We sell pool equipment to home owners through dealers, and corded cleaners are losing ground. We want a cordless tracked robot that scrubs and vacuums a domestic pool by itself.

1. Volume is 20,000 a year. It is a mid-priced product, so cost counts, but not ahead of dry electrics.
2. It cleans floor, walls and waterline in pools up to 120 m² and 4 m deep, with chlorinated or salt water.
3. It runs 1.8 hours on a charge at about 50 W, on an 11.1 V supply. It recharges overnight from our existing 12.6 V, 2 A charger. The electrics are sealed to IP68.
4. It travels at 0.15 m/s or more.
5. It moves 10 m³/h through a 180 micron filter that holds at least 2 litres of debris. The owner empties the filter without tools.
6. It fits within 420 mm long, 450 mm wide and 290 mm high, and has a mass of 9 kg at most, dry.
7. It sinks by itself, but weighs no more than 10 N under water.
8. The owner lifts it out by one handle while it is still full of water. It then empties itself within 15 seconds.
9. It must not hang up on walls, steps or drain covers.
10. One control on top starts it and shows its state. It can't drive while charging.
11. A dealer's workshop can replace brush, tracks and battery with hand tools and simple jigs.

We are a consumer appliance maker with our own assembly hall and toolroom. Our suppliers mould plastics and rubber, cast, stamp and bend metal, machine, extrude, thermoform, print small runs, cut sheet goods, and build electronics, motors and battery packs.

**Design reasoning**

Positions: x runs forward from the middle of the tracks, y across, z up from the pool floor.

**1. What the pool asks**
- Energy: 50 W for 1.8 h is 90 Wh. A 3S4P pack of 2.2 Ah cells would hold 98 Wh and fall short once it had lost 8% of its capacity. Cells of 2.6 Ah have the same size and give 11.1 × 10.4 = 115 Wh, which covers the 90 Wh until 22% is lost. They suit the charger too.
- Depth: 4 m of water is 0.4 bar on anything sealed.
- Lifting: 8 kg of robot and 11 litres of trapped water pull about 190 N on the handle.
- Wall: the tracks must carry up to 6 N of submerged weight and the brush's drag.

**2. Flood the hull, seal one box**
A fully sealed hull is the obvious alternative. It would displace the flooded robot's 7.4 litres and the 11 litres inside, so it would need over 18 kg to sink. The limit is 9 kg. I therefore let water through the hull and put battery, motors and board in one sealed box. Then 8.0 kg against 7.4 litres leaves about 6 N.

Two foam floats sit on top of the box. Two steel bars, 30 × 90 × 15 mm, lie near the floor. They keep the robot upright and trim its weight, at the price of 0.64 kg of dead steel.

**3. Tracks that reach the wall first**
The tracks end at x ±187.5. The bow ends 8 mm behind them and its roller 4.5 mm behind, so the ribs touch a wall first and climb. Rollers guard the lid end, belly and bow against edges that come between the tracks.

Each track is an endless EPDM loop with 129 cogs inside and 64 ribs outside. A tensioner would add moving parts in grit. Instead, the loop is moulded 5.6 mm short between axles and stretches by 1.25% when fitted.

**4. One motor a side drives track and brush**
The brush needs an estimated 1.0 N m at the wheel. A slower gearmotor straight on the wheel could give that, but would put the wheel's load on the sealed shaft. So a 12-tooth pinion drives 60 teeth inside the wheel:
- Torque: 0.5 × 5, less losses, is 2.2 N m at the wheel. Less the brush, 1.2 N m at 80 mm radius pulls 15 N a side, against 6 N of weight for both.
- Speed: 72 grooves at 7 mm pitch and 21.7 rpm give 0.18 m/s. Gearmotors wound for 12 V would drop to 0.148 m/s or less as the pack nears 9 V. These are wound for 9 V, and the encoder holds the speed down to about 9.3 V. The winding takes a third more current for the same torque, but at a lower voltage, so the pack gives hardly more.
- Teeth: the 5 N m peak puts 83 N on the 60 mm pitch radius. Over a 14 mm face at module 2, with a form factor of 0.3, that is 10 MPa in acetal.
- Shaft: the pinion overhangs, so a 688 bearing sits behind the lip seal. The teeth push with 83/cos 20° = 88 N, so it sees 88 × 36/16.5 = 190 N at peak.

The wheel runs on an HDPE bushing over a stub of the chassis, so its load bypasses the motor.

A separate motor for the brush would need another shaft seal. An 18-tooth gear in the same ring turns each brush half at 72 rpm instead. The fin tips move at 0.42 m/s, over twice the travel speed. The fins reach 2 mm into the floor and bend.

**5. Water in below, out on top**
At 10 m³/h and 0.02 bar the useful power is only 5.6 W: much flow, little head. That suits a propeller better than a centrifugal wheel and volute. Four blades, 62.6 mm across, turn in a 65 mm duct directly on a 40 W brushless motor.

The outlet points up, so the jet presses the robot to its surface. Through 22 cm² of grille, 2.8 kg/s leaves at 1.26 m/s and pushes with 3.5 N. Holding 6 N on a wall at a friction of 0.6 takes 10 N. The missing 6.5 N needs 0.4 kPa of suction over the 240 × 74 mm between the skirts. That holds under water; at the waterline each litre lifted out adds 10 N, and the suction for that is still to be worked out. The leading skirt stops 5 mm above the floor to admit dirt, and the trailing one nearly touches.

**6. A filter that comes out upward**
Water enters a 180 × 30 mm mouth, lifts a silicone flap and leaves through 180 micron cloth. The flap holds the dirt in when the pump stops. A bag underneath would mean turning over a wet robot. A rigid basket under a hinged lid lifts straight out, and ribs in the chassis funnel it back. The lid's hook is undercut by 15°, so water pushing the lid open draws it tighter.

**7. Lifting and draining**
The handle lies at x 81 to 102, well ahead of the middle, so the robot hangs with its lid end low. Rubber flaps there and in the floor are sucked shut by the pump and pushed open by the trapped water. The 190 N is the full robot's weight at rest, and a load taken up suddenly pulls twice as hard, so the proof load is 380 N. As a 124 mm beam loaded in the middle, the handle then sees 380 × 124/4 = 11.8 N m, so it is a closed hollow section with two inner spines.

**8. The dry box**
Box and cover are glass-filled PP. Water pressure closes their joint on a 3 mm silicone cord, squeezed by 23%. The long straight wall, taken as a strip 110 mm high with ribs every 44 mm, reaches about 30 MPa at 0.4 bar. A vent releases inner pressure at 0.3 bar.

Battery and motor leads stay inside, with 150 mm to spare so that the cover can lie beside the box. Button and charging port have potted leads with M8 plugs into the cover. No cable crosses a moving joint. The controller locks the drives while the port is live.

**9. Making it at 20,000 a year**
- Injection moulding: ABS for hull and trim, polycarbonate for the lid, acetal for gears, wheels and rollers, PP for the basket. Skins are mostly 2 to 3.5 mm with about 0.6° of draft. Recesses in the chassis face three slide directions or straight down.
- Rubber moulding: tracks, brush sleeves, skirts, flaps and cover seal. Barbed plugs replace screws on skirts and flaps.
- Stock: brush tubes and trim weights are sawn; roller axles are wire, flattened and pierced at one end; the latch spring is coiled.
- Die cutting: filter cloths, battery pad and the cap's tether. The cloths are moulded into their frames.
- Bought: motors, battery, shaft seals, bearings, switch, socket, connectors, vent, pins and screws.

**10. Assembly and service**
1. Fit pump motor, seal, connectors, vent and board to the cover.
2. Clamp the battery in the box; fit gearmotors, bearings and seals.
3. Plug in the leads, close the box with 16 screws and leak-test it through the vent. Add impeller, duct and floats.
4. Build deck, lid and shell as one top.
5. Fit flaps, guards, skirts, rollers and weights to the chassis, then box and basket.
6. Connect the two plugs; screw the top on from below.
7. Hang the brush halves, pin the lid, and fit gears and pinions.
8. Set both wheels in each track, draw them apart in a jig and slide them onto the bushings. Add discs, caps and side panels.

**11. Check against the brief**
- Volume and price: tooled for 20,000; not costed yet, which must be done before release.
- Pool of 120 m²: 0.24 m of skirt × 0.18 m/s × 1.8 h sweeps about 280 m² at best. A square pool of that size, 4 m deep throughout, has 295 m² of floor and wall, so 1.8 h is too short for it: mouth and skirts must widen, or the buyer be asked about a second charge. Coverage, wall grip and waterline are to be tested.
- Depth of 4 m and IP68: to be tested, the cover's 3 mm roof above all.
- Chlorine and salt water: to be tested, the latch spring of 304 steel above all.
- 1.8 h at 50 W: 115/50 = 2.3 h with a new pack. Met by calculation until the pack has lost 22% of its capacity. The 2.6 Ah cells cost more than 2.2 Ah ones and put the pack above the 100 Wh up to which shipping rules are eased.
- Overnight charge: 10.4 Ah at 2 A is 5.2 h plus the tail. Met in time, but the port's diode costs some tenths of a volt, so the pack stops short of full. An ideal diode must replace it, or the loss come off the 2.3 h.
- Speed: 0.18 m/s at 11.1 V. At 9 V and 0.5 N m the gearmotors are rated at 120 rpm; bridge and leads lose about 1 V, or 17 rpm. The other 103 rpm turn the wheels at 20.6 rpm, and 20.6/60 × 0.504 m is 0.17 m/s, against 0.15. Met by calculation, to the end of a charge.
- Flow: estimated at 12 m³/h with a clean basket; to be tested.
- Debris: 99 × 239 × 116 mm inside, less 0.2 litres for inlet and flap, is 2.5 litres against 2; emptied without tools. Met.
- Size: 375 × 409 × 257 mm, over tracks, wheel caps and charging cap, within 420 × 450 × 290. Met.
- Mass: 8.0 kg, against 9. Met.
- Weight under water: 4 to 6 N, as the mouldings' densities run. Met by calculation against 10 N, if the hull fills: 0.4 to 0.6 litres of trapped air would float it. To be tested; the deck may need vent holes.
- Lifting by the handle: to be tested at the proof load of 380 N, with the screws of deck and shell in the load path. Handle or screw bosses may have to grow for it.
- Emptying: 11 litres through 32 cm² of windows at an effective 0.6 m/s takes 6 s before the flaps' losses; to be tested.
- Hanging up: to be tested on steps and drain covers.
- Control: one lit button; met. The charging lockout depends on the controller; to be tested.
- Workshop service: to be tested; it takes the track jig, and a thin forked blade for the side panels' hooks.

One point stays open: the centre of buoyancy lies only some 5 mm above that of mass, so the robot rights itself weakly. If it can settle on its back, floats or weights must change.

Trade-offs I accept: a worn track can't be tightened. Changing a brush means taking a track off. The drain guards' inner screws need an offset driver, and the driver for the shell's front screws must push the brush fins aside.

I won't release the model below until the handle has borne its proof load and the other tests above are passed.

design.py (build123d, millimetres) builds the pieces and their assembly, and ends with product, the parts list, where each made piece names the folder of its shop programs. Its other words: bodies: what moves as one, the first standing still; joins: how the copies of a body hold; joints: a tree, each at 0 in the pose drawn; after: joints that move first; holds_by: the pair that keeps a setting, or hand, or load; stops: copies that meet at the end of a range; couples: gears, screws, belts and cables; rolls: how it runs on the floor; springs: their two ends; cables: drawn only; order: each copy with the way it comes from, and how far; show: about six seconds of the product at work; comes_out: pulls right out; along: threaded on before the wire is fixed; slings: cloth or cord fast to two bodies; in_place: wound, tied or threaded where it sits; limbs: a latch, tab or flap that bends as part of its piece; carries: the load of its use; yearly: how many are made in a year; spec: the ratings, loads, sizes and flows of such a product; drives: what moves each axis. Part 1 of 3:

FILE: design.py
"""Cordless tracked pool cleaner. x runs along the tracks toward the handle, which leads; y across; z up."""
from functools import cache
from math import acos, atan, atan2, cos, degrees, hypot, pi, radians, sin, tan

from build123d import *


SIDES = (-1, 1)
UP, DOWN = (0, 0, 1), (0, 0, -1)
WALL, SKIN, DRAFT = 3.0, 2.5, 0.6
SCREW, PILOT, CLEAR, BOSS = 3.9, 3.1, 4.3, 8.0  # thread-forming screws, their holes and bosses
SMALL_SCREW, SMALL_PILOT, SMALL_CLEAR, SMALL_BOSS = 2.9, 2.3, 3.2, 6.0

# Running gear
AXLE_X, AXLE_Z = 100.0, 87.5
TRACK_Y, TRACK_W, TRACK_IN, TRACK_OUT = 159.0, 33.0, 78.0, 82.5
RIBS, RIB_ROOT, RIB_TIP, RIB_ROUND = 64, 5.6, 3.2, 1.0
COGS, COG_H, COG_ROOT, COG_TIP, COG_Z = 129, 4.0, 3.2, 2.0, (0.0, 29.0)
WHEEL_R, GROOVES, TRACK_SHORT = TRACK_IN, 72, 2.8  # each end of the free track is so much short: the axles stretch it by 1.25%, nearly twice its tolerance, to the grooves' pitch of 7
WHEEL_WEB, WHEEL_W, WHEEL_RIM, WHEEL_FLANGE = (25.0, 28.0), 32.0, 70.0, 2.5
STUB_D, STUB_L, BUSH_D, BUSH_FLANGE = 28.0, 30.2, 34.0, 2.5
CAP_R, CAP_FACE_R, CAP_H, CAP_POCKET, CAP_SLOT = 75.0, 68.5, 13.5, 4.5, 2.5
CAP_TURN = {-1: 102.0, 1: 77.0}
PANEL_H, PANEL_FACE, PANEL_BACK, PANEL_ARC, PANEL_WAIST, PANEL_MOUTH = 75.5, 47.0, 33.6, 81.3, 14.5, 43.5
PANEL_POST, PANEL_CLIP = 35.0, 8.5
MODULE, SHIFT, RING_TEETH, PINION_TEETH, BRUSH_TEETH = 2.0, 0.3, 60, 12, 18
GEAR_Y, GEAR_W, MOTOR_ANGLE, BRUSH_ANGLE = 164.5, 14.0, 150.0, -54.0
MOTOR_X = AXLE_X + MODULE * (RING_TEETH - PINION_TEETH) / 2 * cos(radians(MOTOR_ANGLE))
MOTOR_Z = AXLE_Z + MODULE * (RING_TEETH - PINION_TEETH) / 2 * sin(radians(MOTOR_ANGLE))
BRUSH_X = AXLE_X + MODULE * (RING_TEETH - BRUSH_TEETH) / 2 * cos(radians(BRUSH_ANGLE))
BRUSH_Z = AXLE_Z + MODULE * (RING_TEETH - BRUSH_TEETH) / 2 * sin(radians(BRUSH_ANGLE))

# Brush
BRUSH_R, BRUSH_FINS, FIN_ROOT, FIN_TIP, BRUSH_SLITS = 55.5, 24, 1.8, 1.0, (9, 41, 73, 105)  # on its tube, the soft fins reach 2 into the floor and bend
SLEEVE_BORE, SLEEVE_WALL = 60.6, 3.2  # as moulded; the tube stretches it by 4%
TUBE_D, TUBE_WALL, TUBE_Y, TUBE_L = 63.0, 2.5, 10.5, 139.0
JOURNAL_D, JOURNAL_SEAT, STEM_AF, STEM_L, CHEEK_BOSS_Y = 16.0, 20.0, 13.0, 14.0, 161.5
SUPPORT_W, SUPPORT_SCREWS, KEY_W, KEY_H = 12.0, (148.0, 168.0), 3.0, 1.2

# Chassis
BODY_R, BAND_R, BODY_Y, BAND_Y = 75.5, 77.5, 157.0, 143.0
FLOOR_Z, SEAM_Z = AXLE_Z - BODY_R, 91.0
BAY_R, BAY_VENT_Y, ROOF_Z, SHELF_Z = BRUSH_R + 3, 80.0, 95.5, 140.0
BUMPER_X, BUMPER_Z, BUMPER_D, BUMPER_Y = -171.5, 73.5, 17.0, ((-112, 1), (-28, -1), (28, 1), (112, -1))  # y, side of the screw
ROLLER_X, ROLLER_Z, ROLLER_D, ROLLER_Y, ROLLER_W = -130.5, 23.0, 24.0, ((-85, 1), (0, 1), (85, -1)), 10.0
BELLY_X, BELLY_Z, BELLY_Y = 12.0, 15.0, ((-68, -1), (68, 1))  # two more bumper rollers, under the floor
BOW_X, BOW_Z = 174.5, 122.0  # and one in the bow
SPINDLE_D, SPINDLE_TAIL, SPINDLE_SCREW, SPINDLE_END, SPINDLE_FLAT = 4.0, 11.0, 15.0, 19.0, 7.5
DRAIN_X, DRAIN_Y, DRAIN_W, DRAIN_TOP, GUARD_RIBS, GUARD_RIB_W, GUARD_PITCH, GUARD_TOP = -150.0, 69.5, 100.0, 65.0, 6, 9.0, 17.8, 56.0
DRAIN_WINDOW, DRAIN_PLUG_Z, DRAIN_PLUGS, GUARD_SCREW_Z = (41.5, 52.0), 59.0, (-27, 0, 27), 50.5
FLOOR_FLAP, FLOOR_FLAP_X, FLOOR_FLAP_Y, FLOOR_PLUGS, FLOOR_WINDOW = (42.0, 42.0, 1.6), -62.0, 117.0, (-12, 12), (29.0, 16.0)  # drains in the floor; x is the line of the plugs
MOUTH_X, MOUTH_L, MOUTH_W, THROAT_Z = -78.0, 180.0, 30.0, 60.0
SKIRT_OFF, SKIRT_L, SKIRT_H = 37.0, 240.0, 11.5
LEADING_SKIRT_H, SKIRT_PLUGS = 7.0, (-108, -54, -18, 18, 54, 108)
SPRUE_X, WEIGHT, WEIGHT_X, WEIGHT_Y, WEIGHT_Z, WEIGHT_HOLES = 10.0, (30.0, 90.0, 15.0), -32.0, 48.0, FLOOR_Z + 13, (-30, 30)
WEIGHT_HOLE_D, WEIGHT_SCREWS = 4.5, [(WEIGHT_X, s * WEIGHT_Y + y) for s in SIDES for y in WEIGHT_HOLES]
SHELL_SCREWS = [(x, s * y) for x, y in ((-45, 148), (156, 112), (160, 50)) for s in SIDES]

# Shell, deck and lid. CROWN is the side view (x, z) of the top; STERN gives z, x at the corners, and the bulge of the handle end,
# which stays 8 behind the tracks, so that they meet a wall first and climb it.
CROWN = [(-175.5, 84), (-174.7, 102), (-169.2, 124), (-157, 145), (-140, 163.5), (-119, 180.5), (-97, 195), (-68, 210.5), (-28, 224.5), (16, 233), (50, 236.3), (85, 237), (130, 235), (215, 225)]
STERN = [(88, 177.5, 2), (110, 177, 2), (130, 175.5, 2.2), (152, 170, 3.5), (177, 153.5, 8), (200, 134, 12), (225, 111, 14), (245, 90, 14), (262, 70, 14)]
DECK_BULGE, STERN_CORNER, SHELL_Y, RIM_DROP, OPENING_Y, SPLIT_X = 14.0, 16.0, 144.0, 1.2, 140.0, -28.0
HUMP = [(-34, 93, 0.3, 0.2), (-12, 91, 1.6, 0.6), (12, 89, 4, 1.8), (39, 86.5, 6.5, 3.4), (62, 84.5, 8.4, 5), (82, 82.5, 9.3, 6), (100, 81, 8.6, 6.6), (120, 79, 6.5, 6.6)]  # x, crease y, rise, camber
VALLEY = [(-34, 217, 69.6, 223.2, 80), (40, 225, 54, 243, 70.4), (62, 212, 54, 246, 67.6), (81, 209, 54, 248, 65.2)]  # x; z and y of floor; z and y of ridge
PLATFORM = [(-34, 221.2), (-18, 225.2), (16, 231), (36, 233.4), (70, 235)]
BEAD = [(47, 54.2, 220), (58, 59.9, 227.3), (79.6, 64, 242.4)]  # x, y, z along the valley's wall
SCOOP_SEAM = [(104, 237.5), (134, 203.5)]  # x, z
HANDLE_X, VALLEY_END, HANDLE_Z, TUNNEL_Y, SCOOP_END = 81.0, 79.5, 244.0, 62.0, (160.0, 201.5)
DECK_SCREWS = [(x, s * y) for x, y in ((-14, 115), (36, 126), (92, 75)) for s in SIDES]
DECK_BOSS_L, HANDLE_RIBS, HANDLE_SPINES = 14.0, (82.0, 92.0), (87.0, 92.0)
PORT_X, PORT_Y, PORT_Z = 72.0, 110.0, 237.0
SEAT_WALL = 2.2  # round the seats of port and button
PUMP_X, GRILLE_Z, GRILLE_TILT, GRILLE_D, GRILLE_BORE, GRILLE_SPIGOT, GRILLE_H, COLLAR_Z = 16.0, 235.7, 8.0, 69.0, 59.0, 63.0, 5.5, 221.0
LID_Y, LID_FOOT = OPENING_Y - 0.5, SEAM_Z + 0.5
HINGE_X, HINGE_Z, KNUCKLE_R, KNUCKLE_W, PIN_D, PIN_L, LID_OPEN = -170.5, 96.5, 4.5, 5.0, 3.0, 20.0, 98.0
TAIL_OFF, TAIL_L, TAIL_LEAN, STOP_D, STOP_L, STOP_ALONG, LUG_Y, PIN_END, LEDGE_X = 15.0, 26.0, 1.0, 4.0, 16.0, 22.0, (141.9, 149.0), 151.0, -125.0
STOP_X = HINGE_X + (TAIL_OFF + STOP_D / 2) * cos(radians(LID_OPEN - TAIL_LEAN)) + STOP_ALONG * sin(radians(LID_OPEN - TAIL_LEAN))
STOP_Z = HINGE_Z + (TAIL_OFF + STOP_D / 2) * sin(radians(LID_OPEN - TAIL_LEAN)) - STOP_ALONG * cos(radians(LID_OPEN - TAIL_LEAN))
LATCH_X, LATCH_Z, LATCH_LIFT, LATCH_PIN_D, LATCH_PIN_L = -31.0, 210.5, 9.5, 2.0, 30.0  # the grip rocks about this pin
TONGUE_W, TONGUE_T, CATCH_Z, HOOK_REACH, HOOK_UNDERCUT = 20.0, 4.0, 193.0, 2.4, 15.0
SPRING_D, SPRING_WIRE, SPRING_X, SPRING_Z, SPRING_FREE = 6.0, 0.5, (-50.0, LATCH_X - TONGUE_T / 2), 191.8, 23.0
HOLD_DOWNS = [(-144, -134, 60), (-50, -40, 36)]  # x from, x to and y of the lid's ribs that bear on the basket
LID_PANEL = [(2, 97.5, 1.6), (3, 94, 3.2), (4, 91, 4.6), (5, 88, 5.6), (6, 85.5, 6.2), (7, 82.7, 6.7), (8, 79.3, 7), (9, 75.5, 7)]  # point of CROWN, half width, depth
GRIP_X, GRIP_Y, GRIP_Z, POCKET_X, POCKET_Y, POCKET_Z = -43.0, 59.0, 216.8, (-66.0, -36.5), (45.0, 56.0), 198.5
BEZEL_D, BUTTON_D, BUTTON_TOP, CHARGE_CAP_D, CHARGE_CAP_Z, TETHER_TURN = 32.5, 26.5, 9.5, 30.0, (3.8, 17.0), 134.0
CAP_THREAD, CAP_PITCH, BUTTON_TRAVEL = 24.0, 1.5, 1.5  # M24 x 1.5

# Sealed motor unit
BOX_X, BOX_Y, BOX_Z, BOX_STEP, BOX_WALL, BOX_FLANGE, BOX_CORNER = (-14.0, 84.0), 139.5, (27.0, 137.0), (58.0, 76.5), 3.5, 11.0, 6.5
BOX_FEET = [(x, s * 112) for x in (0, 46) for s in SIDES]
COVER_SCREWS = [(x, 44 * k) for x in (BOX_X[0] - 6.5, BOX_X[1] + 6.5) for k in range(-3, 4)] + [(x, s * (BOX_Y + 6.5)) for x in (25,) for s in SIDES]
BOX_RIBS = [44 * k + 22 for k in range(-3, 3)]
COVER_TOP, TURRET_D, PUMP_Z, SEAL_CORD, SEAL_GROOVE = 155.0, 46.0, 172.0, 3.0, 2.3
MOTOR_Y, MOTOR_D, MOTOR_PCD, MOTOR_PILOT, SHAFT_D, SHAFT_FLAT, MOTOR_SHAFT = 135.5, 37.0, 31.0, 12.0, 8.0, 7.0, 40.5  # 37 mm gearbox face
LIP_D, LIP_W, LIP_BOSS, LIP_Y, LIP_Z, PUMP_SHAFT = 19.0, 7.0, 23.4, 162.0, 186.0, 36.0  # shaft seal 8 x 19 x 7
BEARING_D, BEARING_W, BEARING_SUNK = 16.0, 5.0, 12.5  # ball bearing 688, its seat this deep behind the boss's mouth
BATTERY, BATTERY_X, CLAMP_Y = (57.0, 145.0, 39.0), 23.0, 83.0  # twelve 18650 cells
PAD, PAD_FITTED, CLAMP_FOOT = (40.0, 120.0, 3.0), 2.0, 14.0
CLAMP_Z = BOX_Z[0] + BOX_WALL + BATTERY[2] + PAD_FITTED
BOARD_Z, BOARD_X, BOARD_Y, BOARD_NOTCH, BOARD_T = 142.5, (-22.0, 58.0), 84.0, 25.0, 1.6
BOARD_HOLES = [(x, s * 78) for x in (-16, 52) for s in SIDES]
PLUGS = {"battery": (-13, 63), "pump": (-6, 35), "right motor": (19, -32), "left motor": (19, 50), "switch": (8, -70), "charger": (17, 77)}  # on the board, from the pump's axis
RECEPTACLE_X, RECEPTACLE_Y, RELIEF_X, RELIEF_Y = 62.0, 122.0, 64.0, 56.0  # M8 receptacles and relief vent in M12 holes
COVER_HOLES = [(RECEPTACLE_X, -RECEPTACLE_Y), (RECEPTACLE_X, RECEPTACLE_Y), (RELIEF_X, RELIEF_Y)]
DUCT_BORE, DUCT_Z, DUCT_LEGS, DUCT_FOOT_R, DUCT_FOOT_Z = 65.0, (190.0, 220.8), (0, 105, -105), 47.0, 166.0
IMPELLER_D, IMPELLER_Z, IMPELLER_H, BLADES, BLADE_PITCH, BLADE_SPAN, BLADE_T, BLADE_EDGE = 62.6, 196.0, 14.5, 4, 38.0, 72.0, 2.6, 0.8
FLOAT, FLOAT_X, FLOAT_Y, FLOAT_PEGS = (60.0, 70.0, 38.0), 16.0, 98.0, (-18, 18)

# Filter
BASKET_X, BASKET_Y, BASKET_Z, BASKET_WALL, BASKET_DRAFT = (-141.0, -41.0), 120.0, 42.0, 2.2, 1.5
BASKET_TOP, BASKET_TILT, MESH_T, FLAP_PLUGS, FLAP_PLUG_X = 160.0, 24.0, 0.5, (-72, -24, 24, 72), -54.0
FLAP_T, FLAP_PLATE, FLAP_HINGE, FLAP_LAP = 1.2, 3.5, 6.5, 4.0  # the inlet flap: its hinge and plate, where that begins from the plugs, and its lap over the mouth
GUIDE_PLAY, GUIDE_Z, GUIDE_FLARE, GUIDE_AT = 0.6, (64.0, 88.0), 12.0, (82.0, 100.0, -102.0)  # the basket's guides: y of the front and back pairs, x of the end pair


# ---------------------------------------------------------------- features that many pieces share
def slope(angle):
    return tan(radians(angle))


def polar(r, angle):
    return r * cos(radians(angle)), r * sin(radians(angle))


def beside(side, x, y, z, turn=0.0):
    """The place of a piece whose own z points outward on that side; turn counts from +x toward +z."""
    return Location(Plane((x, side * y, z), (1, 0, 0), (0, side, 0))) * Rot(0, 0, -side * turn)


def facing(at, way):
    """The place of a screw whose head looks along way."""
    return Location(Plane(at, z_dir=way))


def post(at, d, length, way=UP, draft=DRAFT):
    """A boss or hole, d across at its start; it narrows along way, or widens if the draft is negative."""
    plane = Plane(at, z_dir=way)
    return Solid.make_cone(d / 2, d / 2 - length * slope(draft), length, plane) if draft else Solid.make_cylinder(d / 2, length, plane)


def pilot(at, depth, way=UP, d=PILOT):
    """The cored hole for a thread-forming screw, with its lead-in."""
    return turned([(0, 0), (d / 2 + 0.4, 0), (d / 2 + 0.07, 0.6), (d / 2 + 0.07 - depth * slope(0.55), depth), (0, depth)]).moved(facing(at, way))


def ring(points, r=0.0):
    """A closed outline with rounded corners."""
    wire = Wire.make_polygon(points)
    return Face(wire).fillet_2d(r, Face(wire).vertices()).outer_wire() if r > 0 else wire


def oblong(x0, x1, y0, y1, z, r=0.0, inset=0.0):
    return ring([(x0 + inset, y0 + inset, z), (x1 - inset, y0 + inset, z), (x1 - inset, y1 - inset, z), (x0 + inset, y1 - inset, z)], r and max(r - inset, 0.3))


def pad(x0, x1, y0, y1, z0, z1, draft=0.0, r=0.0):
    """A block of these sizes at z0 that narrows toward z1, which may lie below."""
    (x0, x1), (y0, y1) = sorted((x0, x1)), sorted((y0, y1))
    if not draft and not r:
        return Solid.make_box(x1 - x0, y1 - y0, abs(z1 - z0), Plane((x0, y0, min(z0, z1))))
    return Solid.make_loft([oblong(x0, x1, y0, y1, z0, r), oblong(x0, x1, y0, y1, z1, r, abs(z1 - z0) * slope(draft))], True)


def across(outline, y0, y1):
    """A side view, as (x, z) corners or a wire in the plane y = 0, drawn from y0 to y1."""
    wire = outline if isinstance(outline, Wire) else Wire.make_polygon([(x, 0, z) for x, z in outline])
    return Solid.extrude(Face(wire).moved(Pos(0, y0, 0)), (0, y1 - y0, 0))


def lengthwise(half, x0=-250.0, x1=250.0):
    """An end view, given by its (y, z) corners on one side, drawn along x."""
    return Solid.extrude(Face(Wire.make_polygon([(x0, y, z) for y, z in half] + [(x0, -y, z) for y, z in half[::-1]])), (x1 - x0, 0, 0))


def turned(points):
    """An (r, z) outline revolved about z."""
    return Solid.revolve(Face(Wire.make_polygon([(r, 0, z) for r, z in points])), 360, Axis.Z)


def closed(edges, *corners):
    """Edges in a row, closed through the corners."""
    way = [edges[-1] @ 1, *map(Vector, corners), edges[0] @ 0]
    return Wire([*edges, *(Edge.make_line(a, b) for a, b in zip(way, way[1:]))])


def both(shape):
    return [shape, shape.mirror(Plane.XZ)]


def one(shapes):
    """What a boolean leaves, as one shape."""
    solids = [s for shape in (shapes if isinstance(shapes, list) else [shapes]) for s in shape.solids()]
    return solids[0] if len(solids) == 1 else Compound(solids)


def common(first, *others):
    for other in others:
        first = one(first.intersect(other))
    return first


def gear_outline(teeth, root, tip, z, thinner=0.0):
    """Involute teeth of 20 degrees with the pair's profile shift; one tooth lies on +x."""
    pitch = MODULE * teeth / 2
    base, involute = pitch * cos(radians(20)), lambda a: tan(a) - a
    half = lambda r: degrees((MODULE * (pi / 2 + 2 * SHIFT * slope(20)) - thinner) / 2 / pitch + involute(radians(20)) - involute(acos(min(base / r, 1))))
    edges, radii = [], (root, (max(root, base) + tip) / 2 - 0.3, tip)
    for k in range(teeth):
        at = lambda r, side, step=0: (*polar(r, 360 * (k + step) / teeth + side * half(r)), z)
        edges += [Edge.make_three_point_arc(*(at(r, -1) for r in radii)), Edge.make_line(at(tip, -1), at(tip, 1)),
                  Edge.make_three_point_arc(*(at(r, 1) for r in radii[::-1])), Edge.make_line(at(root, 1), at(root, -1, 1))]
    return Wire(edges)


def gear_teeth(teeth, root, tip, z0, z1, thinner):
    """Teeth that are full at z0 and drafted toward z1."""
    lean = abs(z1 - z0) * slope(DRAFT)
    return Solid.make_loft([gear_outline(teeth, root, tip, z0, thinner), gear_outline(teeth, root - lean, tip - lean, z1, thinner + 2.1 * lean)], True)


def rubber_plug(x, y, z, grip):
    """A stem with a barbed head, pulled through a 4 mm hole in a wall that is grip thick."""
    return turned([(0, -0.5), (2, -0.5), (2, grip), (2.7, grip), (2.7, grip + 0.6), (1.4, grip + 3.5), (0, grip + 3.5)]).moved(Pos(x, y, z))


# ---------------------------------------------------------------- the outer form
@cache
def crown_line():
    return Edge.make_spline([(x, 0, z) for x, z in CROWN])


def crown_point(k, inset=0.0):
    """Point k of the crown, moved inward, and the outward direction there."""
    at = Vector(CROWN[k][0], 0, CROWN[k][1])
    way = crown_line().tangent_at(at)
    out = Vector(-way.Z, 0, way.X)
    return at - out * inset, out


def crown_z(x):
    return crown_line().intersect(Axis((x, 0, 0), UP))[0].Z


def crown_wire(inset, y=0.0):
    line = Edge.make_spline([crown_point(k, inset)[0] + Vector(0, y, 0) for k in range(len(CROWN))])
    return closed([line], ((line @ 1).X, y, 60), ((line @ 0).X, y, 60))


@cache
def under_crown(inset):
    return across(crown_wire(inset), -170, 170)


def plan_wire(z, x, bulge, inset, lean=1.0, half=None):
    """The shell seen from above at height z: straight flanks and a bowed handle end."""
    y, x = half or SHELL_Y + (237 - z) * slope(1) - inset, x - inset * lean
    face = Face(closed([Edge.make_three_point_arc((x, -y, z), (x + bulge, 0, z), (x, y, z))], (-200, y, z), (-200, -y, z)))
    return face.fillet_2d(STERN_CORNER - inset, [v for v in face.vertices() if v.X > 0]).outer_wire()


@cache
def tower(inset):
    """Flanks and handle end of the shell."""
    steep = lambda a, b: hypot(1, (b[1] - a[1]) / (b[0] - a[0]))
    return Solid.make_loft([plan_wire(z, x, bulge, inset, steep(STERN[max(k - 1, 0)], STERN[min(k + 1, len(STERN) - 1)])) for k, (z, x, bulge) in enumerate(STERN)])


def deck_plan(z0, z1, gap=0.0):
    """The outline in which lid and deck lie, with draft."""
    wires = [plan_wire(z, 95.5 - gap + (237 - z) * -slope(DRAFT), DECK_BULGE, 3, 0, OPENING_Y - gap) for z in (z0, z1)]
    return Solid.make_loft(wires, True)


def stadium(r, y):
    with BuildSketch(Plane.XZ.offset(-y)) as sketch:
        with Locations((0, AXLE_Z)):
            SlotCenterToCenter(2 * AXLE_X, 2 * r)
    return sketch.sketch.face().outer_wire()


def flare(inset):
    """The cove between the shell's flank and its band beside the tracks."""
    r, y, cove = BAND_R - inset, SHELL_Y + 1 - inset, 8 + inset
    middle = (r + cove * (1 - cos(radians(40))), y + cove * (1 - sin(radians(40))))
    half = closed([Edge.make_three_point_arc((0, y + cove - 1, r - 0.3), (0, middle[1], middle[0]), (0, y - 0.6, r + cove + 2))], (0, y - 4, r + cove + 2), (0, y - 4, 40), (0, y + cove - 1, 40))
    face = Face(half).moved(Pos(-AXLE_X, 0, AXLE_Z))
    nose = Solid.revolve(face, 95, Axis((-AXLE_X, 0, AXLE_Z), (0, -1, 0)))
    tail = Solid.revolve(face.moved(Pos(2 * AXLE_X, 0, 0)), 60, Axis((AXLE_X, 0, AXLE_Z), (0, 1, 0)))
    return common(one(Solid.extrude(face, (2 * AXLE_X, 0, 0)).fuse(nose, tail)), under_crown(RIM_DROP + 0.2 + inset), across([(-200, 70), (170 - inset, 70), (140 - inset, 200), (-200, 200)], 100, 170))


def scoop(inset):
    """The channel under the handle."""
    (_, z0, y0, z1, y1), (x_end, z_end) = VALLEY[-1], SCOOP_END
    half = lambda z: y0 + inset + (z - z0) * (y1 - y0) / (z1 - z0)
    section = lambda x, z: ring([(x, -half(z), z - inset), (x, half(z), z - inset), (x, half(260), 260), (x, -half(260), 260)], 4 + inset)
    return Solid.make_loft([section(HANDLE_X - 6, z0), section(x_end, z_end)], True)


@cache
def shell_body(inset):
    """The shell as a solid, or the room in it at that depth under its skin."""
    top = RIM_DROP if not inset else SKIN + 0.2 + inset
    flanks = lengthwise([(BODY_Y - inset + 10 * slope(DRAFT), SEAM_Z - 10), (BODY_Y - inset - 100 * slope(DRAFT), SEAM_Z + 100)])
    with BuildPart() as body:
        add(common(tower(inset), under_crown(top)))
        add(both(common(Solid.extrude(Face(stadium(BAND_R - inset, OPENING_Y - 6)), (0, 30, 0)), flanks)))
        add(both(flare(inset)))
        add(scoop(inset), mode=Mode.SUBTRACT)
    return body.part


def below_seam(gap=0.0):
    """All that belongs to the chassis: the seam rises behind the wheels, and a tongue of the shell closes the slot over each motor shaft."""
    slot, top = LIP_BOSS / 2 + 0.2, SHELF_Z + gap
    return across([(-260, SEAM_Z), (-160 - gap, SEAM_Z), (-140 - gap, top), (MOTOR_X - slot - 0.5 + gap, top), (MOTOR_X - slot + gap, MOTOR_Z + slot + gap), (MOTOR_X + slot - gap, MOTOR_Z + slot + gap),
                   (MOTOR_X + slot + 0.5 - gap, top), (145 + gap, top), (168 + gap, ROOF_Z + WALL), (260, ROOF_Z + WALL), (260, -30), (-260, -30)], -260, 260)


def deck_seat_z(x):
    return round(crown_z(x) - DECK_BOSS_L, 1)


def shell_openings():
    """What the shell's top leaves free: the filter well, the deck's valley, and the nuts of port and button."""
    with BuildPart() as openings:
        add(pad(-210, LEDGE_X, -OPENING_Y, OPENING_Y, 70, 200))
        add(pad(-160, SPLIT_X - 2.5, -OPENING_Y + 6, OPENING_Y - 6, 70, 260))  # the ledge laps the lid's sides and the ends of its upper edge
        half = [(SPLIT_X - 5, 90), (10, 80), (45, 72), (VALLEY_END + 0.6, 71)]
        add(Solid.extrude(Face(ring([(x, y, 190) for x, y in half] + [(x, -y, 190) for x, y in half[::-1]], 4)), (0, 0, 70)))
        add([post((PORT_X, s * PORT_Y, 225), 36, 20, draft=0) for s in SIDES])
    return openings.part


def deck_cups(inset):
    return [post((x, y, deck_seat_z(x) - inset), BOSS + 1.5 + 2 * inset, 18, draft=-3) for x, y in DECK_SCREWS]


def rebate():
    """The step in the shell's top in which lid and deck lie."""
    return common(deck_plan(60, 262), one(pad(-210, 200, -150, 150, 112, 262).cut(under_crown(SKIN + 0.2))))


def pin_notches():
    """The way in for the lid's hinge pins."""
    return both(pad(HINGE_X - 2.1, HINGE_X + 2.1, BODY_Y - 5, BODY_Y + 1, SEAM_Z - 1, HINGE_Z + 2, 2))


def bow_place():
    return spindle_places()[-1][0]


def bow_housing():
    """The walls behind the bow roller's pocket."""
    walls = [pad(-9.6, 9.6, -12, 12, 4, -12.3, 1), pad(-SPINDLE_TAIL - 2.6, SPINDLE_END + 2.6, -6.6, 6.6, 4, -4.2, 1), post((SPINDLE_SCREW, 0, 4), SMALL_BOSS + 0.5, 15.5, DOWN, 1)]
    return [common(wall.moved(bow_place()), shell_body(SKIN / 2)) for wall in walls]


def bow_cuts():
    return [cut.moved(bow_place()) for cut in roller_seat(BUMPER_D)]


@cache
def make_shell():
    with BuildPart() as shell:
        add(shell_body(0))
        add(rebate(), mode=Mode.SUBTRACT)
        add(shell_body(SKIN), mode=Mode.SUBTRACT)
        add(below_seam(0.2), mode=Mode.SUBTRACT)
        add(shell_openings(), mode=Mode.SUBTRACT)
        add([common(post((x, y, SHELF_Z), BOSS, 60, draft=-DRAFT), shell_body(SKIN / 2)) for x, y in SHELL_SCREWS])
        add([pilot((x, y, SHELF_Z), depth) for (x, y), depth in zip(SHELL_SCREWS, (22, 22, 32, 32, 30, 30))], mode=Mode.SUBTRACT)
        add([common(cup, under_crown(SKIN + 1)) for cup in deck_cups(SKIN)])
        add(deck_cups(0) + [post((x, y, deck_seat_z(x) + 1), CLEAR, 5, DOWN, 0) for x, y in DECK_SCREWS], mode=Mode.SUBTRACT)
        add(common(across(SCOOP_SEAM + [(x + 0.9, z) for x, z in SCOOP_SEAM[::-1]], -70, 70), scoop(0.25)), mode=Mode.SUBTRACT)  # seam round the channel's mouth
        add(bow_housing())
        add(pin_notches() + bow_cuts(), mode=Mode.SUBTRACT)
    return shell.part


def deck_section(x, crease, rise, camber, inset):
    z, foot = crown_z(x) - inset, crease + 4 + 1.6 * rise
    ramp = lambda s: [(x, s * foot, z), (x, s * (crease + foot) / 2, z + 0.3 * rise), (x, s * crease, z + rise)]
    return closed([Edge.make_line((x, -150, z), (x, -foot, z)), Edge.make_three_point_arc(*ramp(-1)),
                   Edge.make_three_point_arc((x, -crease, z + rise), (x, 0, z + rise + camber), (x, crease, z + rise)),
                   Edge.make_three_point_arc(*ramp(1)[::-1]), Edge.make_line((x, foot, z), (x, 150, z))], (x, 150, 180), (x, -150, 180))


def valley(inset):
    def section(x, z0, y0, z1, y1):
        lean = (y1 - y0) / (z1 - z0)
        y0, z0, top = y0 + inset * (hypot(1, lean) - lean), z0 - inset, z1 + 9
        low, high = (x + (z - HANDLE_Z) * slope(1.5) for z in (z0, top))
        return ring([(low, -y0, z0), (low, y0, z0), (high, y0 + (top - z0) * lean, top), (high, -y0 - (top - z0) * lean, top)])
    rows = VALLEY[:-1] + [(HANDLE_X + inset, *VALLEY[-1][1:])]
    return Solid.make_loft([section(*row) for row in rows], True)


def platform(inset):
    """The island in the valley that carries the outlet."""
    def plan(z, more):
        y0, y1, x = 59 + more, 42.5 + more, 35 + more * 0.6
        return closed([Edge.make_three_point_arc((x, -y1, z), (x + 19, 0, z), (x, y1, z))], (-33, y0 - 6, z), (-33, 6 - y0, z))
    top = closed([Edge.make_spline([(x, 0, z - inset) for x, z in PLATFORM])], (70, 0, 190), (-34, 0, 190))
    island = common(Solid.make_loft([plan(204, 19 - inset * 1.15), plan(238, -1.5 - inset * 1.15)], True), across(top, -90, 90))
    return island if inset else island.fillet(1.5, [e for e in island.edges() if (e @ 0.5).X > SPLIT_X and max((e @ 0).Z, (e @ 1).Z) > 210])


def bead():
    """The handle's front edge runs on down the valley's wall as a rounded step."""
    def section(x, y, z):
        nose = Edge.make_three_point_arc((x, y + 1.4, z + 1.2), (x, y - 1.3, z + 0.4), (x, y - 2.4, z - 1.9))
        return closed([nose], (x, y - 2.7, z - 12), (x, y + 1.4, z - 12))
    return Solid.make_loft([section(*at) for at in BEAD], True)


@cache
def deck_body(inset):
    """The deck as a solid, or the room under it."""
    with BuildPart() as body:
        add(Solid.make_loft([deck_section(*row, inset) for row in HUMP]))
        add(valley(inset), mode=Mode.SUBTRACT)
        add(platform(inset))
        if not inset:
            fillet([e for e in body.edges() if abs((e @ 0.5).X - HANDLE_X) < 2 and 50 < abs((e @ 0.5).Y) < 70 and e.length > 30], 5)  # the valley's corners
            fillet([e for e in body.edges() if (m := e @ 0.5).Z > 232 and m.X < HANDLE_X + 1 and abs(m.Y) < 80 and (m.Z > HANDLE_Z or abs(m.Y) > 70) and abs((e @ 0).Z - (e @ 1).Z) < 22], 1.5)  # its ridge
    return common(body.part, one(tower(1.2 + inset).fuse(pad(-60, 50, -150, 150, 170, 270), *both(pad(-60, 130, 104, 150, 170, 270)))))


def grille_plane():
    return Plane((PUMP_X, 0, GRILLE_Z)).rotated((0, -GRILLE_TILT, 0))


def tunnel():
    """The way under the handle, and all of the deck that the shell's top plate would meet."""
    return [pad(VALLEY_END + 0.3, 140, -TUNNEL_Y, TUNNEL_Y, HANDLE_Z, 190, -DRAFT), common(pad(VALLEY_END + 0.2, 140, -100, 100, HANDLE_Z, 190, -DRAFT), under_crown(SKIN + 0.1))]


def hook_z(x):
    """The latch's holding face rises toward its tip, so that a load on the lid draws it in."""
    return CATCH_Z + (x - SPLIT_X) * slope(HOOK_UNDERCUT)


def under_hook(gap):
    return across([(x, hook_z(x) + gap) for x in (SPLIT_X - 5, SPLIT_X + 5)] + [(SPLIT_X + 5, 180), (SPLIT_X - 5, 180)], -30, 30)


@cache
def make_deck():
    seat = grille_plane().offset(-GRILLE_H).location
    with BuildPart() as deck:
        add(common(deck_body(0), deck_plan(195, 262, 0.3)))
        add(both(bead()))
        add(deck_body(SKIN), mode=Mode.SUBTRACT)
        add([pad(-60, SPLIT_X + 0.3, -150, 150, 170, 270), *tunnel(), common(pad(HANDLE_X, 140, -150, 150, 170, 270), under_crown(SKIN + 0.1))], mode=Mode.SUBTRACT)
        add(post((0, 0, 0), GRILLE_D + 2, WALL, DOWN, 10).moved(seat))  # seat of the grille
        add(common(post((PUMP_X, 0, COLLAR_Z), GRILLE_SPIGOT + 4.6, 20, draft=-1), pad(-50, 50, -50, 50, -30, -1).moved(seat)))
        add([post((0, 0, 0), GRILLE_D + 0.6, 5, draft=-10).moved(seat), post((PUMP_X, 0, COLLAR_Z), GRILLE_SPIGOT + 0.2, 25, draft=-DRAFT)], mode=Mode.SUBTRACT)
        add([post((PORT_X, s * PORT_Y, PORT_Z - WALL), 30, WALL, draft=0) for s in SIDES])  # flat seats of port and button
        add([common(post((PORT_X, s * PORT_Y, PORT_Z - SEAT_WALL), BEZEL_D + 2 * SEAT_WALL, 8, draft=-DRAFT), deck_body(SKIN / 2)) for s in SIDES])  # the wall goes on round them where they cut into the hump
        add([post((PORT_X, s * PORT_Y, PORT_Z), BEZEL_D, 8, draft=-5) for s in SIDES], mode=Mode.SUBTRACT)
        add([post((PORT_X, s * PORT_Y, PORT_Z - 5), 16.2, 6, draft=0) for s in SIDES], mode=Mode.SUBTRACT)
        add([common(post((x, y, deck_seat_z(x)), BOSS, 30, draft=-DRAFT), deck_body(SKIN / 2)) for x, y in DECK_SCREWS])
        add([rib for x in HANDLE_RIBS for rib in both(common(pad(x - 0.9, x + 0.9, TUNNEL_Y + 0.6, 90, 235, 255, -DRAFT), deck_body(SKIN / 2)))])  # lead the handle's load to the screws
        add([common(pad(x - 1.1, x + 1.1, -72, 72, HANDLE_Z, 255, -DRAFT), deck_body(SKIN / 2)) for x in HANDLE_SPINES])  # carry the robot while it is still full of water
        add([pilot((x, y, deck_seat_z(x)), 20 if x > HANDLE_X else 11.5) for x, y in DECK_SCREWS], mode=Mode.SUBTRACT)
        add(common(pad(SPLIT_X + 0.3, SPLIT_X + 2.8, -66, 66, 224, 215.5, DRAFT), deck_body(SKIN / 2)))  # front wall of the island
        add(one(pad(SPLIT_X + 0.39, SPLIT_X + 2.7, -TONGUE_W / 2 - 8, TONGUE_W / 2 + 8, 216, CATCH_Z, DRAFT).cut(under_hook(0.15))))  # lip for the lid's latch
    return deck.part


@cache
def make_handle_grip():
    """Closes the handle from below."""
    with BuildPart() as grip:
        add(pad(HANDLE_X, 101.5, -TUNNEL_Y + 0.2, TUNNEL_Y - 0.2, HANDLE_Z, HANDLE_Z - 2.2, 6))
        add(both(pad(HANDLE_X + 0.8, 100.7, TUNNEL_Y - 2.9, TUNNEL_Y - 0.7, HANDLE_Z - 1, 235, 1)))
        arch = lengthwise([(56, HANDLE_Z), (54, HANDLE_Z + 2), (28, HANDLE_Z + 4.4)])
        add([common(pad(HANDLE_X + x, HANDLE_X + x + 1.6, -60, 60, HANDLE_Z, HANDLE_Z + 6, 1), arch) for x in (2.9, 7.7)])  # ribs that locate and stiffen it
    return grip.part


def lid_panel(inset):
    """The lid's sunk centre panel."""
    def section(k, half, depth):
        at, out = crown_point(k, inset)
        at -= Vector(out.Z, 0, -out.X) * inset * (k == LID_PANEL[0][0])
        side, lean = Vector(0, 1, 0), 1.5
        low, high = half - lean * depth + 0.3 * inset, half + lean * 4 + 0.3 * inset
        return ring([at - out * depth - side * low, at - out * depth + side * low, at + out * 4 + side * high, at + out * 4 - side * high])
    return Solid.make_loft([section(*row) for row in LID_PANEL])


def finger_pocket(inset):
    (x0, x1), (y0, y1) = POCKET_X, POCKET_Y
    plan = lambda z, more: ring([(x0 - more, -y0 - more, z), (x1 + more / 2, -y1 - more, z), (x1 + more / 2, y1 + more, z), (x0 - more, y0 + more, z)], 3 + more)
    return Solid.make_loft([plan(POCKET_Z - inset, 1.2 * inset - 1), plan(226, 1.2 * inset + 0.5)], True)


@cache
def lid_body(inset):
    with BuildPart() as body:
        if inset:
            add(under_crown(inset))
        else:
            add(Solid.make_loft([crown_wire(drop, y) for y, drop in ((-LID_Y, 1), (6 - LID_Y, 0), (LID_Y - 6, 0), (LID_Y, 1))], True))
        add([lid_panel(inset), finger_pocket(inset)], mode=Mode.SUBTRACT)
    return body.part


def hinge_holes(d):
    return both(post((HINGE_X, LID_Y - KNUCKLE_W - 1, HINGE_Z), d, 30, (0, 1, 0), 0))


def latch_holes(d):
    return both(post((LATCH_X, 0, LATCH_Z), d, LATCH_PIN_L / 2 + 1, (0, 1, 0), 0))


def spring_pocket():
    return post((SPRING_X[0], 0, SPRING_Z), SPRING_D + 0.8, 12, (1, 0, 0), -DRAFT)


@cache
def make_lid():
    with BuildPart() as lid:
        add(lid_body(0))
        add(lid_body(SKIN), mode=Mode.SUBTRACT)
        add([pad(SPLIT_X - 0.1, 250, -150, 150, 50, 270), pad(-200, 250, -150, 150, 50, LID_FOOT)], mode=Mode.SUBTRACT)
        with BuildSketch(Plane.XZ.offset(-LID_Y), mode=Mode.PRIVATE) as arm:  # hinge arm, whose tail meets the stop pin
            with Locations((HINGE_X, HINGE_Z)):
                Circle(KNUCKLE_R)
                Polygon((-4, 0), (-1, -5.5), (8, -TAIL_L), (TAIL_OFF - TAIL_L * slope(TAIL_LEAN), -TAIL_L), (TAIL_OFF + 21 * slope(TAIL_LEAN), 21), (22, 43), (43, 71), (43, 80), (-4, 80), align=None)
        add(both(common(Solid.extrude(arm.sketch.face(), (0, -KNUCKLE_W, 0)), under_crown(1.6), pad(-190, -120, LID_Y - KNUCKLE_W, LID_Y - 0.02, 177, 68, 0.55))))
        add(hinge_holes(PIN_D + 0.25), mode=Mode.SUBTRACT)
        inner = both(pad(POCKET_X[1] - 0.5, SPLIT_X - 0.2, TONGUE_W / 2 + 0.3, TONGUE_W / 2 + 4.5, GRIP_Z, LATCH_Z - 3.4, DRAFT))  # lugs for the latch's pin
        inner.append(pad(SPRING_X[0] - 2, SPRING_X[0] + 9, -5, 5, POCKET_Z - 1, SPRING_Z - 4.8, DRAFT))  # housing of its spring
        inner += [rib for x0, x1, y in HOLD_DOWNS for rib in both(one(pad(x0, x1, y - 1.2, y + 1.2, min(crown_z(x1), POCKET_Z), 130, DRAFT).cut(under_rim(BASKET_WALL + 0.1))))]
        add([common(feature, lid_body(SKIN / 2)) for feature in inner])
        add([pad(GRIP_X - 0.2, 0, -GRIP_Y - 0.2, GRIP_Y + 0.2, GRIP_Z - 1, 230), pad(LATCH_X - TONGUE_T / 2 - 0.6, 0, -TONGUE_W / 2 - 0.3, TONGUE_W / 2 + 0.3, 212, 230)], mode=Mode.SUBTRACT)  # seat of the grip, way for its tongue
        add([*latch_holes(LATCH_PIN_D + 0.2), spring_pocket()], mode=Mode.SUBTRACT)
    return lid.part


def grip_relief():
    """Lets the bar's back edge dip as it rocks."""
    return across([(LATCH_X - 0.6, GRIP_Z - 1), (LATCH_X + 2.4, GRIP_Z - 0.4), (LATCH_X + 2.4, GRIP_Z - 2), (LATCH_X - 0.6, GRIP_Z - 2)], -GRIP_Y - 1, GRIP_Y + 1)


@cache
def make_lid_grip():
    """The bar over the finger pocket is the latch: lifting its front edge swings the tongue's hook from under the deck's lip."""
    front, back, tip, foot = LATCH_X - TONGUE_T / 2, LATCH_X + TONGUE_T / 2, SPLIT_X + 0.6 + HOOK_REACH, SPRING_Z - 3.2
    with BuildPart() as grip:
        add(pad(GRIP_X, back, -GRIP_Y, GRIP_Y, GRIP_Z - 1, GRIP_Z + 2.6, 4, 3))
        fillet(grip.edges().group_by(Axis.Z)[-1], 2)
        add(grip_relief(), mode=Mode.SUBTRACT)
        tongue = [(front - 0.27, GRIP_Z), (back - 0.08, GRIP_Z), (back + 0.18, hook_z(back + 0.18)), (tip, hook_z(tip)), (tip, hook_z(tip) - 1), (back + 0.4, foot), (front + 0.02, foot)]
        add(common(across(tongue, -20, 20), pad(front - 9, back + 9, -TONGUE_W / 2, TONGUE_W / 2, GRIP_Z, foot - 1, DRAFT)))
        add(post((front + 0.5, 0, SPRING_Z), SPRING_D - 2 * SPRING_WIRE - 0.3, 3.5, (-1, 0, 0), 8))  # peg for the spring
        add(latch_holes(LATCH_PIN_D - 0.012), mode=Mode.SUBTRACT)
    return grip.part


@cache
def make_latch_spring():
    """Presses with 2.5 N, and with 4 N when the grip is lifted."""
    with BuildPart() as spring:
        with BuildSketch():
            Circle(SPRING_D / 2)
            Circle(SPRING_D / 2 - SPRING_WIRE, mode=Mode.SUBTRACT)
        extrude(amount=SPRING_X[1] - SPRING_X[0])
    return spring.part


def grille_top(down=0.0):
    """All that lies under the grille's tilted face, in its own frame."""
    return pad(-60, 60, -60, 60, -50, -down).moved(Rot(0, -GRILLE_TILT, 0))


@cache
def make_grille():
    bore, spigot, rim, foot = GRILLE_BORE / 2, GRILLE_SPIGOT / 2, GRILLE_D / 2, COLLAR_Z - GRILLE_Z
    with BuildPart() as grille:
        with BuildSketch(Plane.XZ.rotated((0, -GRILLE_TILT, 0))) as section:
            Polygon((0, -GRILLE_H), (rim, -GRILLE_H), (rim - 1, 0), (0, 0), align=None)
            fillet(section.vertices().group_by(Axis.Y)[-1].sort_by(Axis.X)[-1], 2)
        revolve(axis=Axis((0, 0, 0), grille_plane().z_dir))
        add(common(turned([(0, foot - 3.5), (spigot - 0.4, foot - 3.5), (spigot, foot - 2.5), (spigot, 5), (0, 5)]), grille_top(2)))
        barb = turned([(bore, foot - 3.3), (spigot - 0.4, foot - 3.3), (spigot + 0.55, foot - 1), (spigot + 0.55, foot - 0.15), (bore, foot - 0.15)])
        add(common(barb, pad(-6, 6, -40, 40, -30, 0)))  # two thin fingers with barbs, which a hook frees through the spokes
        add([pad(x - 0.9, x + 0.9, -40, 40, -20, -6.6, 1) for x in (-6.6, 6.6)] + [common(post((0, 0, -6.6), GRILLE_SPIGOT - 2.3, 15, DOWN, -DRAFT), pad(-6.6, 6.6, -40, 40, -30, 0))], mode=Mode.SUBTRACT)
        add(post((0, 0, 6), GRILLE_BORE, 30, DOWN, -DRAFT), mode=Mode.SUBTRACT)
        vanes = [turned([(r - 0.6, -10), (r + 0.6, -10), (r + 0.85, 6), (r - 0.85, 6)]) for r in (6.7, 20)]
        vanes += [pad(6.6, bore + 1, -0.85, 0.85, 6, -10, 0.9).moved(Rot(0, 0, 60 * k)) for k in range(6)]
        add(one(common(one(vanes[0].fuse(*vanes[1:])), grille_top(0.3)).cut(grille_top(4.8))))
    return grille.part


@cache
def make_bezel():
    with BuildPart() as bezel:
        with BuildSketch(Plane.XZ):
            r, bore = BEZEL_D / 2, BUTTON_D / 2 + 0.3
            Polygon((8.1, 0), (r - 1.2, 0), (r - 1.1, 2.2), (r, 2.8), (r - 0.1, 5.8), (r - 0.8, 6.5), (bore + 0.1, 6.5), (bore, 1.5), (8.1, 1.5), align=None)
        revolve(axis=Axis.Z)
    return bezel.part


@cache
def make_button():
    """A milky cap on the plunger of the switch, which is sealed in itself and lights it from below."""
    r = BUTTON_D / 2
    with BuildPart() as button:
        with BuildSketch(Plane.XZ) as section:
            Polygon((r, 3.6), (r - 0.08, BUTTON_TOP), (0, BUTTON_TOP), (0, 7.5), (5.04, 7.5), (5.08, 5), (6.6, 5), (6.7, 7.5), (r - 2, 7.5), (r - 1.9, 3.6), align=None)
            fillet(section.vertices().group_by(Axis.Y)[-1].sort_by(Axis.X)[-1], 1.8)
        revolve(axis=Axis.Z)
    return button.part


@cache
def make_charge_cap():
    # Screws onto the socket's M24 x 1.5; the thread is cut after moulding, with a relief at its end
    (z0, z1), r = CHARGE_CAP_Z, CHARGE_CAP_D / 2
    with BuildPart() as cap:
        with BuildSketch(Plane.XZ):
            Polygon((CAP_THREAD / 2, z0), (r - 0.6, z0), (r - 0.8, z1 - 2.2), (r - 2.8, z1), (2.5, z1), (2.5, z1 + 1.2), (3.3, z1 + 1.2), (3.3, z1 + 1.8), (2.2, z1 + 3.2), (1, z1 + 3.2), (0.9, z1), (0, z1),
                    (0, z1 - 2.5), (CAP_THREAD / 2, z1 - 2.5), align=None)
        revolve(axis=Axis.Z)
        with PolarLocations(r - 0.8, 24):
            add(post((0, 0, z0), 1.8, z1 - z0 - 2.6, draft=1.3))
    return cap.part


TETHER_T, TETHER_W, TETHER_REACH, TETHER_EYES = 1.0, 4.0, 13.0, ((25.0, 19.0), (11.2, 5.0))

@cache
def make_tether():
    """A rubber strap with one eye under the socket's flange and one on the cap's stud."""
    r = (CHARGE_CAP_Z[1] + TETHER_T) / 2
    with BuildPart() as tether:
        for z, (outside, hole) in zip((0, CHARGE_CAP_Z[1]), TETHER_EYES):
            with BuildSketch(Plane.XY.offset(z)):
                Circle(outside / 2)
                Rectangle(TETHER_REACH, TETHER_W, align=(Align.MIN, Align.CENTER))
                Circle(hole / 2, mode=Mode.SUBTRACT)
            extrude(amount=TETHER_T)
        with BuildSketch(Plane.XZ):
            with Locations((TETHER_REACH, r)):
                Circle(r)
                Circle(r - TETHER_T, mode=Mode.SUBTRACT)
                Rectangle(r, 2 * r, align=(Align.MAX, Align.CENTER), mode=Mode.SUBTRACT)
        extrude(amount=TETHER_W / 2, both=True)
    return tether.part


# ---------------------------------------------------------------- tracks and wheels
def track_places(count):
    """Places at one pitch along the middle of the track's wall, on the line of the axles, with +y outward."""
    r, straight = (TRACK_IN + TRACK_OUT) / 2, 2 * (AXLE_X - TRACK_SHORT)
    half, places = pi * r + straight, []
    for k in range(count):
        run, way = divmod(2 * half * k / count, half)
        flat = min(max(way - pi * r / 2, 0), straight)
        places.append(Rot(0, 0, 180 * run) * Pos(straight / 2 - flat, 0) * Rot(0, 0, degrees((way - flat) / r) - 90))
    return places


@cache
def make_track():
    """Drawn at its free length; the wheels stretch it. Its cogs run between their flanges and the chassis's wall."""
    rib = Solid.make_loft([ring([(-w / 2, r, 0), (w / 2, r, 0), (w / 2, r, top), (-w / 2, r, top)]) for r, w, top in ((TRACK_OUT - 0.2, RIB_ROOT, TRACK_W), (AXLE_Z, RIB_TIP, TRACK_W - 1.5))], True)
    rib = rib.fillet(RIB_ROUND, rib.edges().group_by(Axis.Y)[-1].filter_by(Axis.Z))
    cog = Solid.make_loft([ring([(-w / 2, r, COG_Z[0]), (w / 2, r, COG_Z[0]), (w / 2, r, COG_Z[1]), (-w / 2, r, COG_Z[1])]) for r, w in ((TRACK_IN + 0.1, COG_ROOT), (TRACK_IN - COG_H, COG_TIP))], True)
    with BuildPart() as track:
        with BuildSketch():
            SlotCenterToCenter(2 * (AXLE_X - TRACK_SHORT), 2 * TRACK_OUT)
            SlotCenterToCenter(2 * (AXLE_X - TRACK_SHORT), 2 * TRACK_IN, mode=Mode.SUBTRACT)
        extrude(amount=TRACK_W)
        with Locations(*track_places(RIBS)):
            add(rib)
        with Locations(*track_places(COGS)):
            add(cog)
    return track.part


def cap_pocket(inset):
    """A teardrop pocket, with its point toward the hub."""
    def outline(z, half):
        right = [(x + inset * dx, y + inset * dy, z) for x, y, dx, dy in half]
        return Wire([Edge.make_spline(right + [(x, -y, z) for x, y, _ in right[-2:0:-1]], periodic=True, parameters=list(range(2 * len(half) - 1)))])
    out = [(-1.6, 0), (-1.2, 0.7), (-0.8, 1), (-0.3, 1), (0.1, 1), (0.5, 1), (0.8, 0.7), (1, 0.3), (1, 0)]
    mouth = [(10.8, 0), (14.5, 5.6), (25, 13.4), (36, 19.4), (46, 19.6), (57, 16.2), (63.3, 12.4), (64.8, 6.5), (65.2, 0)]
    floor = [(27.8, 0), (29, 4.8), (33.5, 10), (40, 13.6), (47, 14.8), (53.5, 13.9), (57.6, 10.6), (59, 5.6), (59.3, 0)]
    spread = 0.45
    wires = [outline(z - inset, [(*p, dx * spread, dy * spread) for p, (dx, dy) in zip(points, out)]) for z, points in ((CAP_H + 0.2, mouth), (CAP_H - CAP_POCKET, floor))]
    return Solid.make_loft(wires, True)


def cap_slot(inset):
    """A flared slot in a spoke, which runs out toward the hub."""
    def plan(z, x, inner, outer, r):
        x, inner, outer, r = (size + inset / 2 for size in (x, inner, outer, r))
        face = Face(ring([(27, -inner, z - inset), (x, -outer, z - inset), (x, outer, z - inset), (27, inner, z - inset)]))
        return face.fillet_2d(r, face.vertices().group_by(Axis.X)[-1]).outer_wire()
    flared = Solid.make_loft([plan(CAP_H + 0.2, 61.6, 1.9, 7.9, 3.4), plan(CAP_H - CAP_SLOT - 0.2, 58.6, 1, 5, 1.8)], True)
    return common(flared, across([(30, CAP_H + 0.3 - inset), (50, CAP_H - CAP_SLOT - inset), (70, CAP_H - CAP_SLOT - inset), (70, CAP_H + 0.3 - inset)], -15, 15))


@cache
def make_wheel_cap():
    t, bore = 2.2, CAP_R - 2.5
    with BuildPart() as cap:
        with BuildSketch(Plane.XZ) as section:
            Polygon((0, 0), (CAP_R, 0), (CAP_R - 0.3, CAP_H - 4.6), (CAP_FACE_R + 0.6, CAP_H), (0, CAP_H), align=None)
            fillet([v for v in section.vertices() if v.X > 1 and v.Y > 1], 2.5)
        revolve(axis=Axis.Z)
        room = turned([(0, -1), (bore, -1), (bore, 0), (bore - 0.7, 0.9), (bore - 0.7, 1.5), (bore, 2), (bore - 0.15, CAP_H - 5.6), (CAP_FACE_R - 0.3, CAP_H - t), (0, CAP_H - t)])  # with a bead 0.5 over the wheel's barbs, ramped to leave the core and to be prised off
        backs = [cap_pocket(t).moved(Rot(0, 0, 72 * k)) for k in range(5)]
        add(one(one(room.cut(*backs)).cut(*(cap_slot(t).moved(Rot(0, 0, 72 * k + 36)) for k in range(5)))), mode=Mode.SUBTRACT)
        with PolarLocations(0, 5):
            add(cap_pocket(0), mode=Mode.SUBTRACT)
        with PolarLocations(0, 5, 36):
            add(cap_slot(0), mode=Mode.SUBTRACT)
    return cap.part


def hourglass(z, waist, mouth, high):
    arcs = [Edge.make_three_point_arc((s * mouth, -s * high, z), (s * waist, 0, z), (s * mouth, s * high, z)) for s in (1, -1)]
    return Wire([arcs[0], Edge.make_line(arcs[0] @ 1, arcs[1] @ 0), arcs[1], Edge.make_line(arcs[1] @ 1, arcs[0] @ 0)])


def panel_body(inset):
    def plan(z, r, high, tip):
        with BuildSketch(Plane.XY.offset(z)) as sketch:
            Rectangle(2 * tip, 2 * (high - inset))
            with Locations((-AXLE_X, 0), (AXLE_X, 0)):
                Circle(r + inset, mode=Mode.SUBTRACT)
        return sketch.sketch.face().outer_wire()
    block = Solid.make_loft([plan(PANEL_BACK - inset, PANEL_ARC - 1.6, PANEL_H, 68 - 3 * inset), plan(PANEL_FACE - inset, PANEL_ARC - 0.3, PANEL_H - 0.5, 66.5 - 4 * inset)], True)
    dish = Solid.make_loft([hourglass(PANEL_FACE + 1 - inset, PANEL_WAIST + 1 + inset / 2, PANEL_MOUTH + 5.5 + inset / 2, 80), hourglass(PANEL_FACE - 9 - inset, PANEL_WAIST - 9 + inset / 2, PANEL_MOUTH - 4.5 + inset / 2, 80)], True)
    floor = Edge.make_spline([(-60, y, PANEL_FACE - inset - depth) for y, depth in ((-81, 7.5), (-55, 3.6), (0, 2), (55, 3.6), (81, 7.5))])
    body = one(block.cut(common(dish, Solid.extrude(Face(closed([floor], (-60, 81, 60), (-60, -81, 60))), (120, 0, 0)))))
    return body if inset else body.fillet(2.5, [e for e in body.edges() if abs((m := e @ 0.5).Y) < 1 and abs(m.X) < PANEL_WAIST + 1 and m.Z > PANEL_BACK])  # blends of the dish


@cache
def make_side_panel():
    """z = 0 is the chassis's side wall."""
    with BuildPart() as panel:
        add(panel_body(0))
        add(panel_body(2), mode=Mode.SUBTRACT)
        add([post((0, s * PANEL_POST, 0), 13.4, PANEL_FACE - 4, draft=-DRAFT) for s in SIDES])
        add([post((0, s * PANEL_POST, 0), 10, PANEL_FACE - 5.2) for s in SIDES], mode=Mode.SUBTRACT)
        with PolarLocations(0, 2):  # two legs snap into a window of the chassis
            add(pad(PANEL_CLIP - 1.8, PANEL_CLIP + 1.2, -5.6, 5.6, PANEL_FACE - 3.5, -8, DRAFT))
        with PolarLocations(0, 2):
            add(across([(PANEL_CLIP + 2, -3.5), (PANEL_CLIP - 0.1, -3.5), (PANEL_CLIP - 0.1, 0.3), (PANEL_CLIP + 2, 2.4)], -7, 7), mode=Mode.SUBTRACT)
            add(across([(PANEL_CLIP + 2, -1.5), (PANEL_CLIP - 0.4, -8.1), (PANEL_CLIP + 2, -8.1)], -7, 7), mode=Mode.SUBTRACT)
    return panel.part


# ---------------------------------------------------------------- chassis
def bay(grow):
    """The brush's vaulted bay, open below and toward the handle end."""
    r, roof = BAY_R + grow, ROOF_Z + grow
    front = (BRUSH_X - r * cos(radians(3)), 0, BRUSH_Z + r * sin(radians(3)))
    arc = Edge.make_three_point_arc(front, (BRUSH_X, 0, BRUSH_Z + r), (BRUSH_X + (r ** 2 - (roof - BRUSH_Z) ** 2) ** 0.5, 0, roof))
    side = across(closed([arc], (230, 0, roof), (230, 0, 0), (front[0] - front[2] * slope(3), 0, 0)), -170, 170)
    return side if grow else common(side, lengthwise([(BODY_Y - 2.8, 0), (BODY_Y - 2.8 - 120 * slope(DRAFT), 120)]))


@cache
def tub(inset):
    """The chassis as a solid, or its room at that depth: a drum with a raised band beside each track, open above."""
    def section(r, y):
        if not inset:
            return stadium(r, y)
        lean = polar(r, 181.5)
        arc = Edge.make_three_point_arc((-AXLE_X + lean[0], y, AXLE_Z + lean[1]), (-AXLE_X + polar(r, 225)[0], y, AXLE_Z + polar(r, 225)[1]), (-AXLE_X, y, AXLE_Z - r))
        return closed([arc], (225, y, AXLE_Z - r), (225, y, 200), (-AXLE_X + lean[0] - 115 * slope(1.5), y, 200))
    rows = [(BODY_R - inset, BAND_Y - 4 + inset / 2), (BAND_R - inset, BAND_Y + inset / 2), (BAND_R - inset, BODY_Y)]
    body = Solid.make_loft([section(r, -y) for r, y in rows[::-1]] + [section(r, y) for r, y in rows], True)
    if not inset:
        return body
    half = lambda z: BODY_Y - inset * 0.87 - (SHELF_Z - z) * slope(DRAFT)
    return one(common(body, lengthwise([(half(0), 0), (half(210), 210)])).cut(bay(inset)))


def spindle_places():
    """Each roller's place and size: its own x runs along the spindle toward the screw, its own z out of the chassis."""
    return ([(Location(Plane((BUMPER_X, y, BUMPER_Z), (0, way, 0), (-1, 0, 0))), BUMPER_D) for y, way in BUMPER_Y]
            + [(Location(Plane((ROLLER_X, y, ROLLER_Z), (0, way, 0), DOWN)), ROLLER_D) for y, way in ROLLER_Y]
            + [(Location(Plane((BELLY_X, y, BELLY_Z), (0, way, 0), DOWN)), BUMPER_D) for y, way in BELLY_Y]
            + [(Location(Plane((BOW_X, 0, BOW_Z), (0, 1, 0), (1, 0, 0))), BUMPER_D)])


def roller_seat(d):
    """Pocket for a roller, bed for its spindle, and the screw's hole."""
    r = d / 2 + 1
    return [pad(-7.2, 7.2, -r, r, -r - 0.5, 16, -1, 1.2 * (d == BUMPER_D)), pad(-SPINDLE_TAIL - 0.3, 11.6, -2.1, 2.1, -SPINDLE_D / 2, 16, -1), pad(6, 11.6, -4.2, 4.2, -SPINDLE_D / 2, 16, -1),
            pad(5, SPINDLE_END + 0.4, -4.2, 4.2, -0.2 * SPINDLE_D, 16, -1, 1), pilot((SPINDLE_SCREW, 0, -0.2 * SPINDLE_D), 9.4, DOWN, SMALL_PILOT)]


def drain_plane(side):
    """On the back wall of a drain recess: x across the robot, y up, z outward."""
    return Location(Plane((DRAIN_X, side * DRAIN_Y, 0), (0, -1, 0), (-1, 0, 0)))


GUARD_SCREWS = [s * GUARD_PITCH * (GUARD_RIBS - 1) / 2 for s in SIDES]
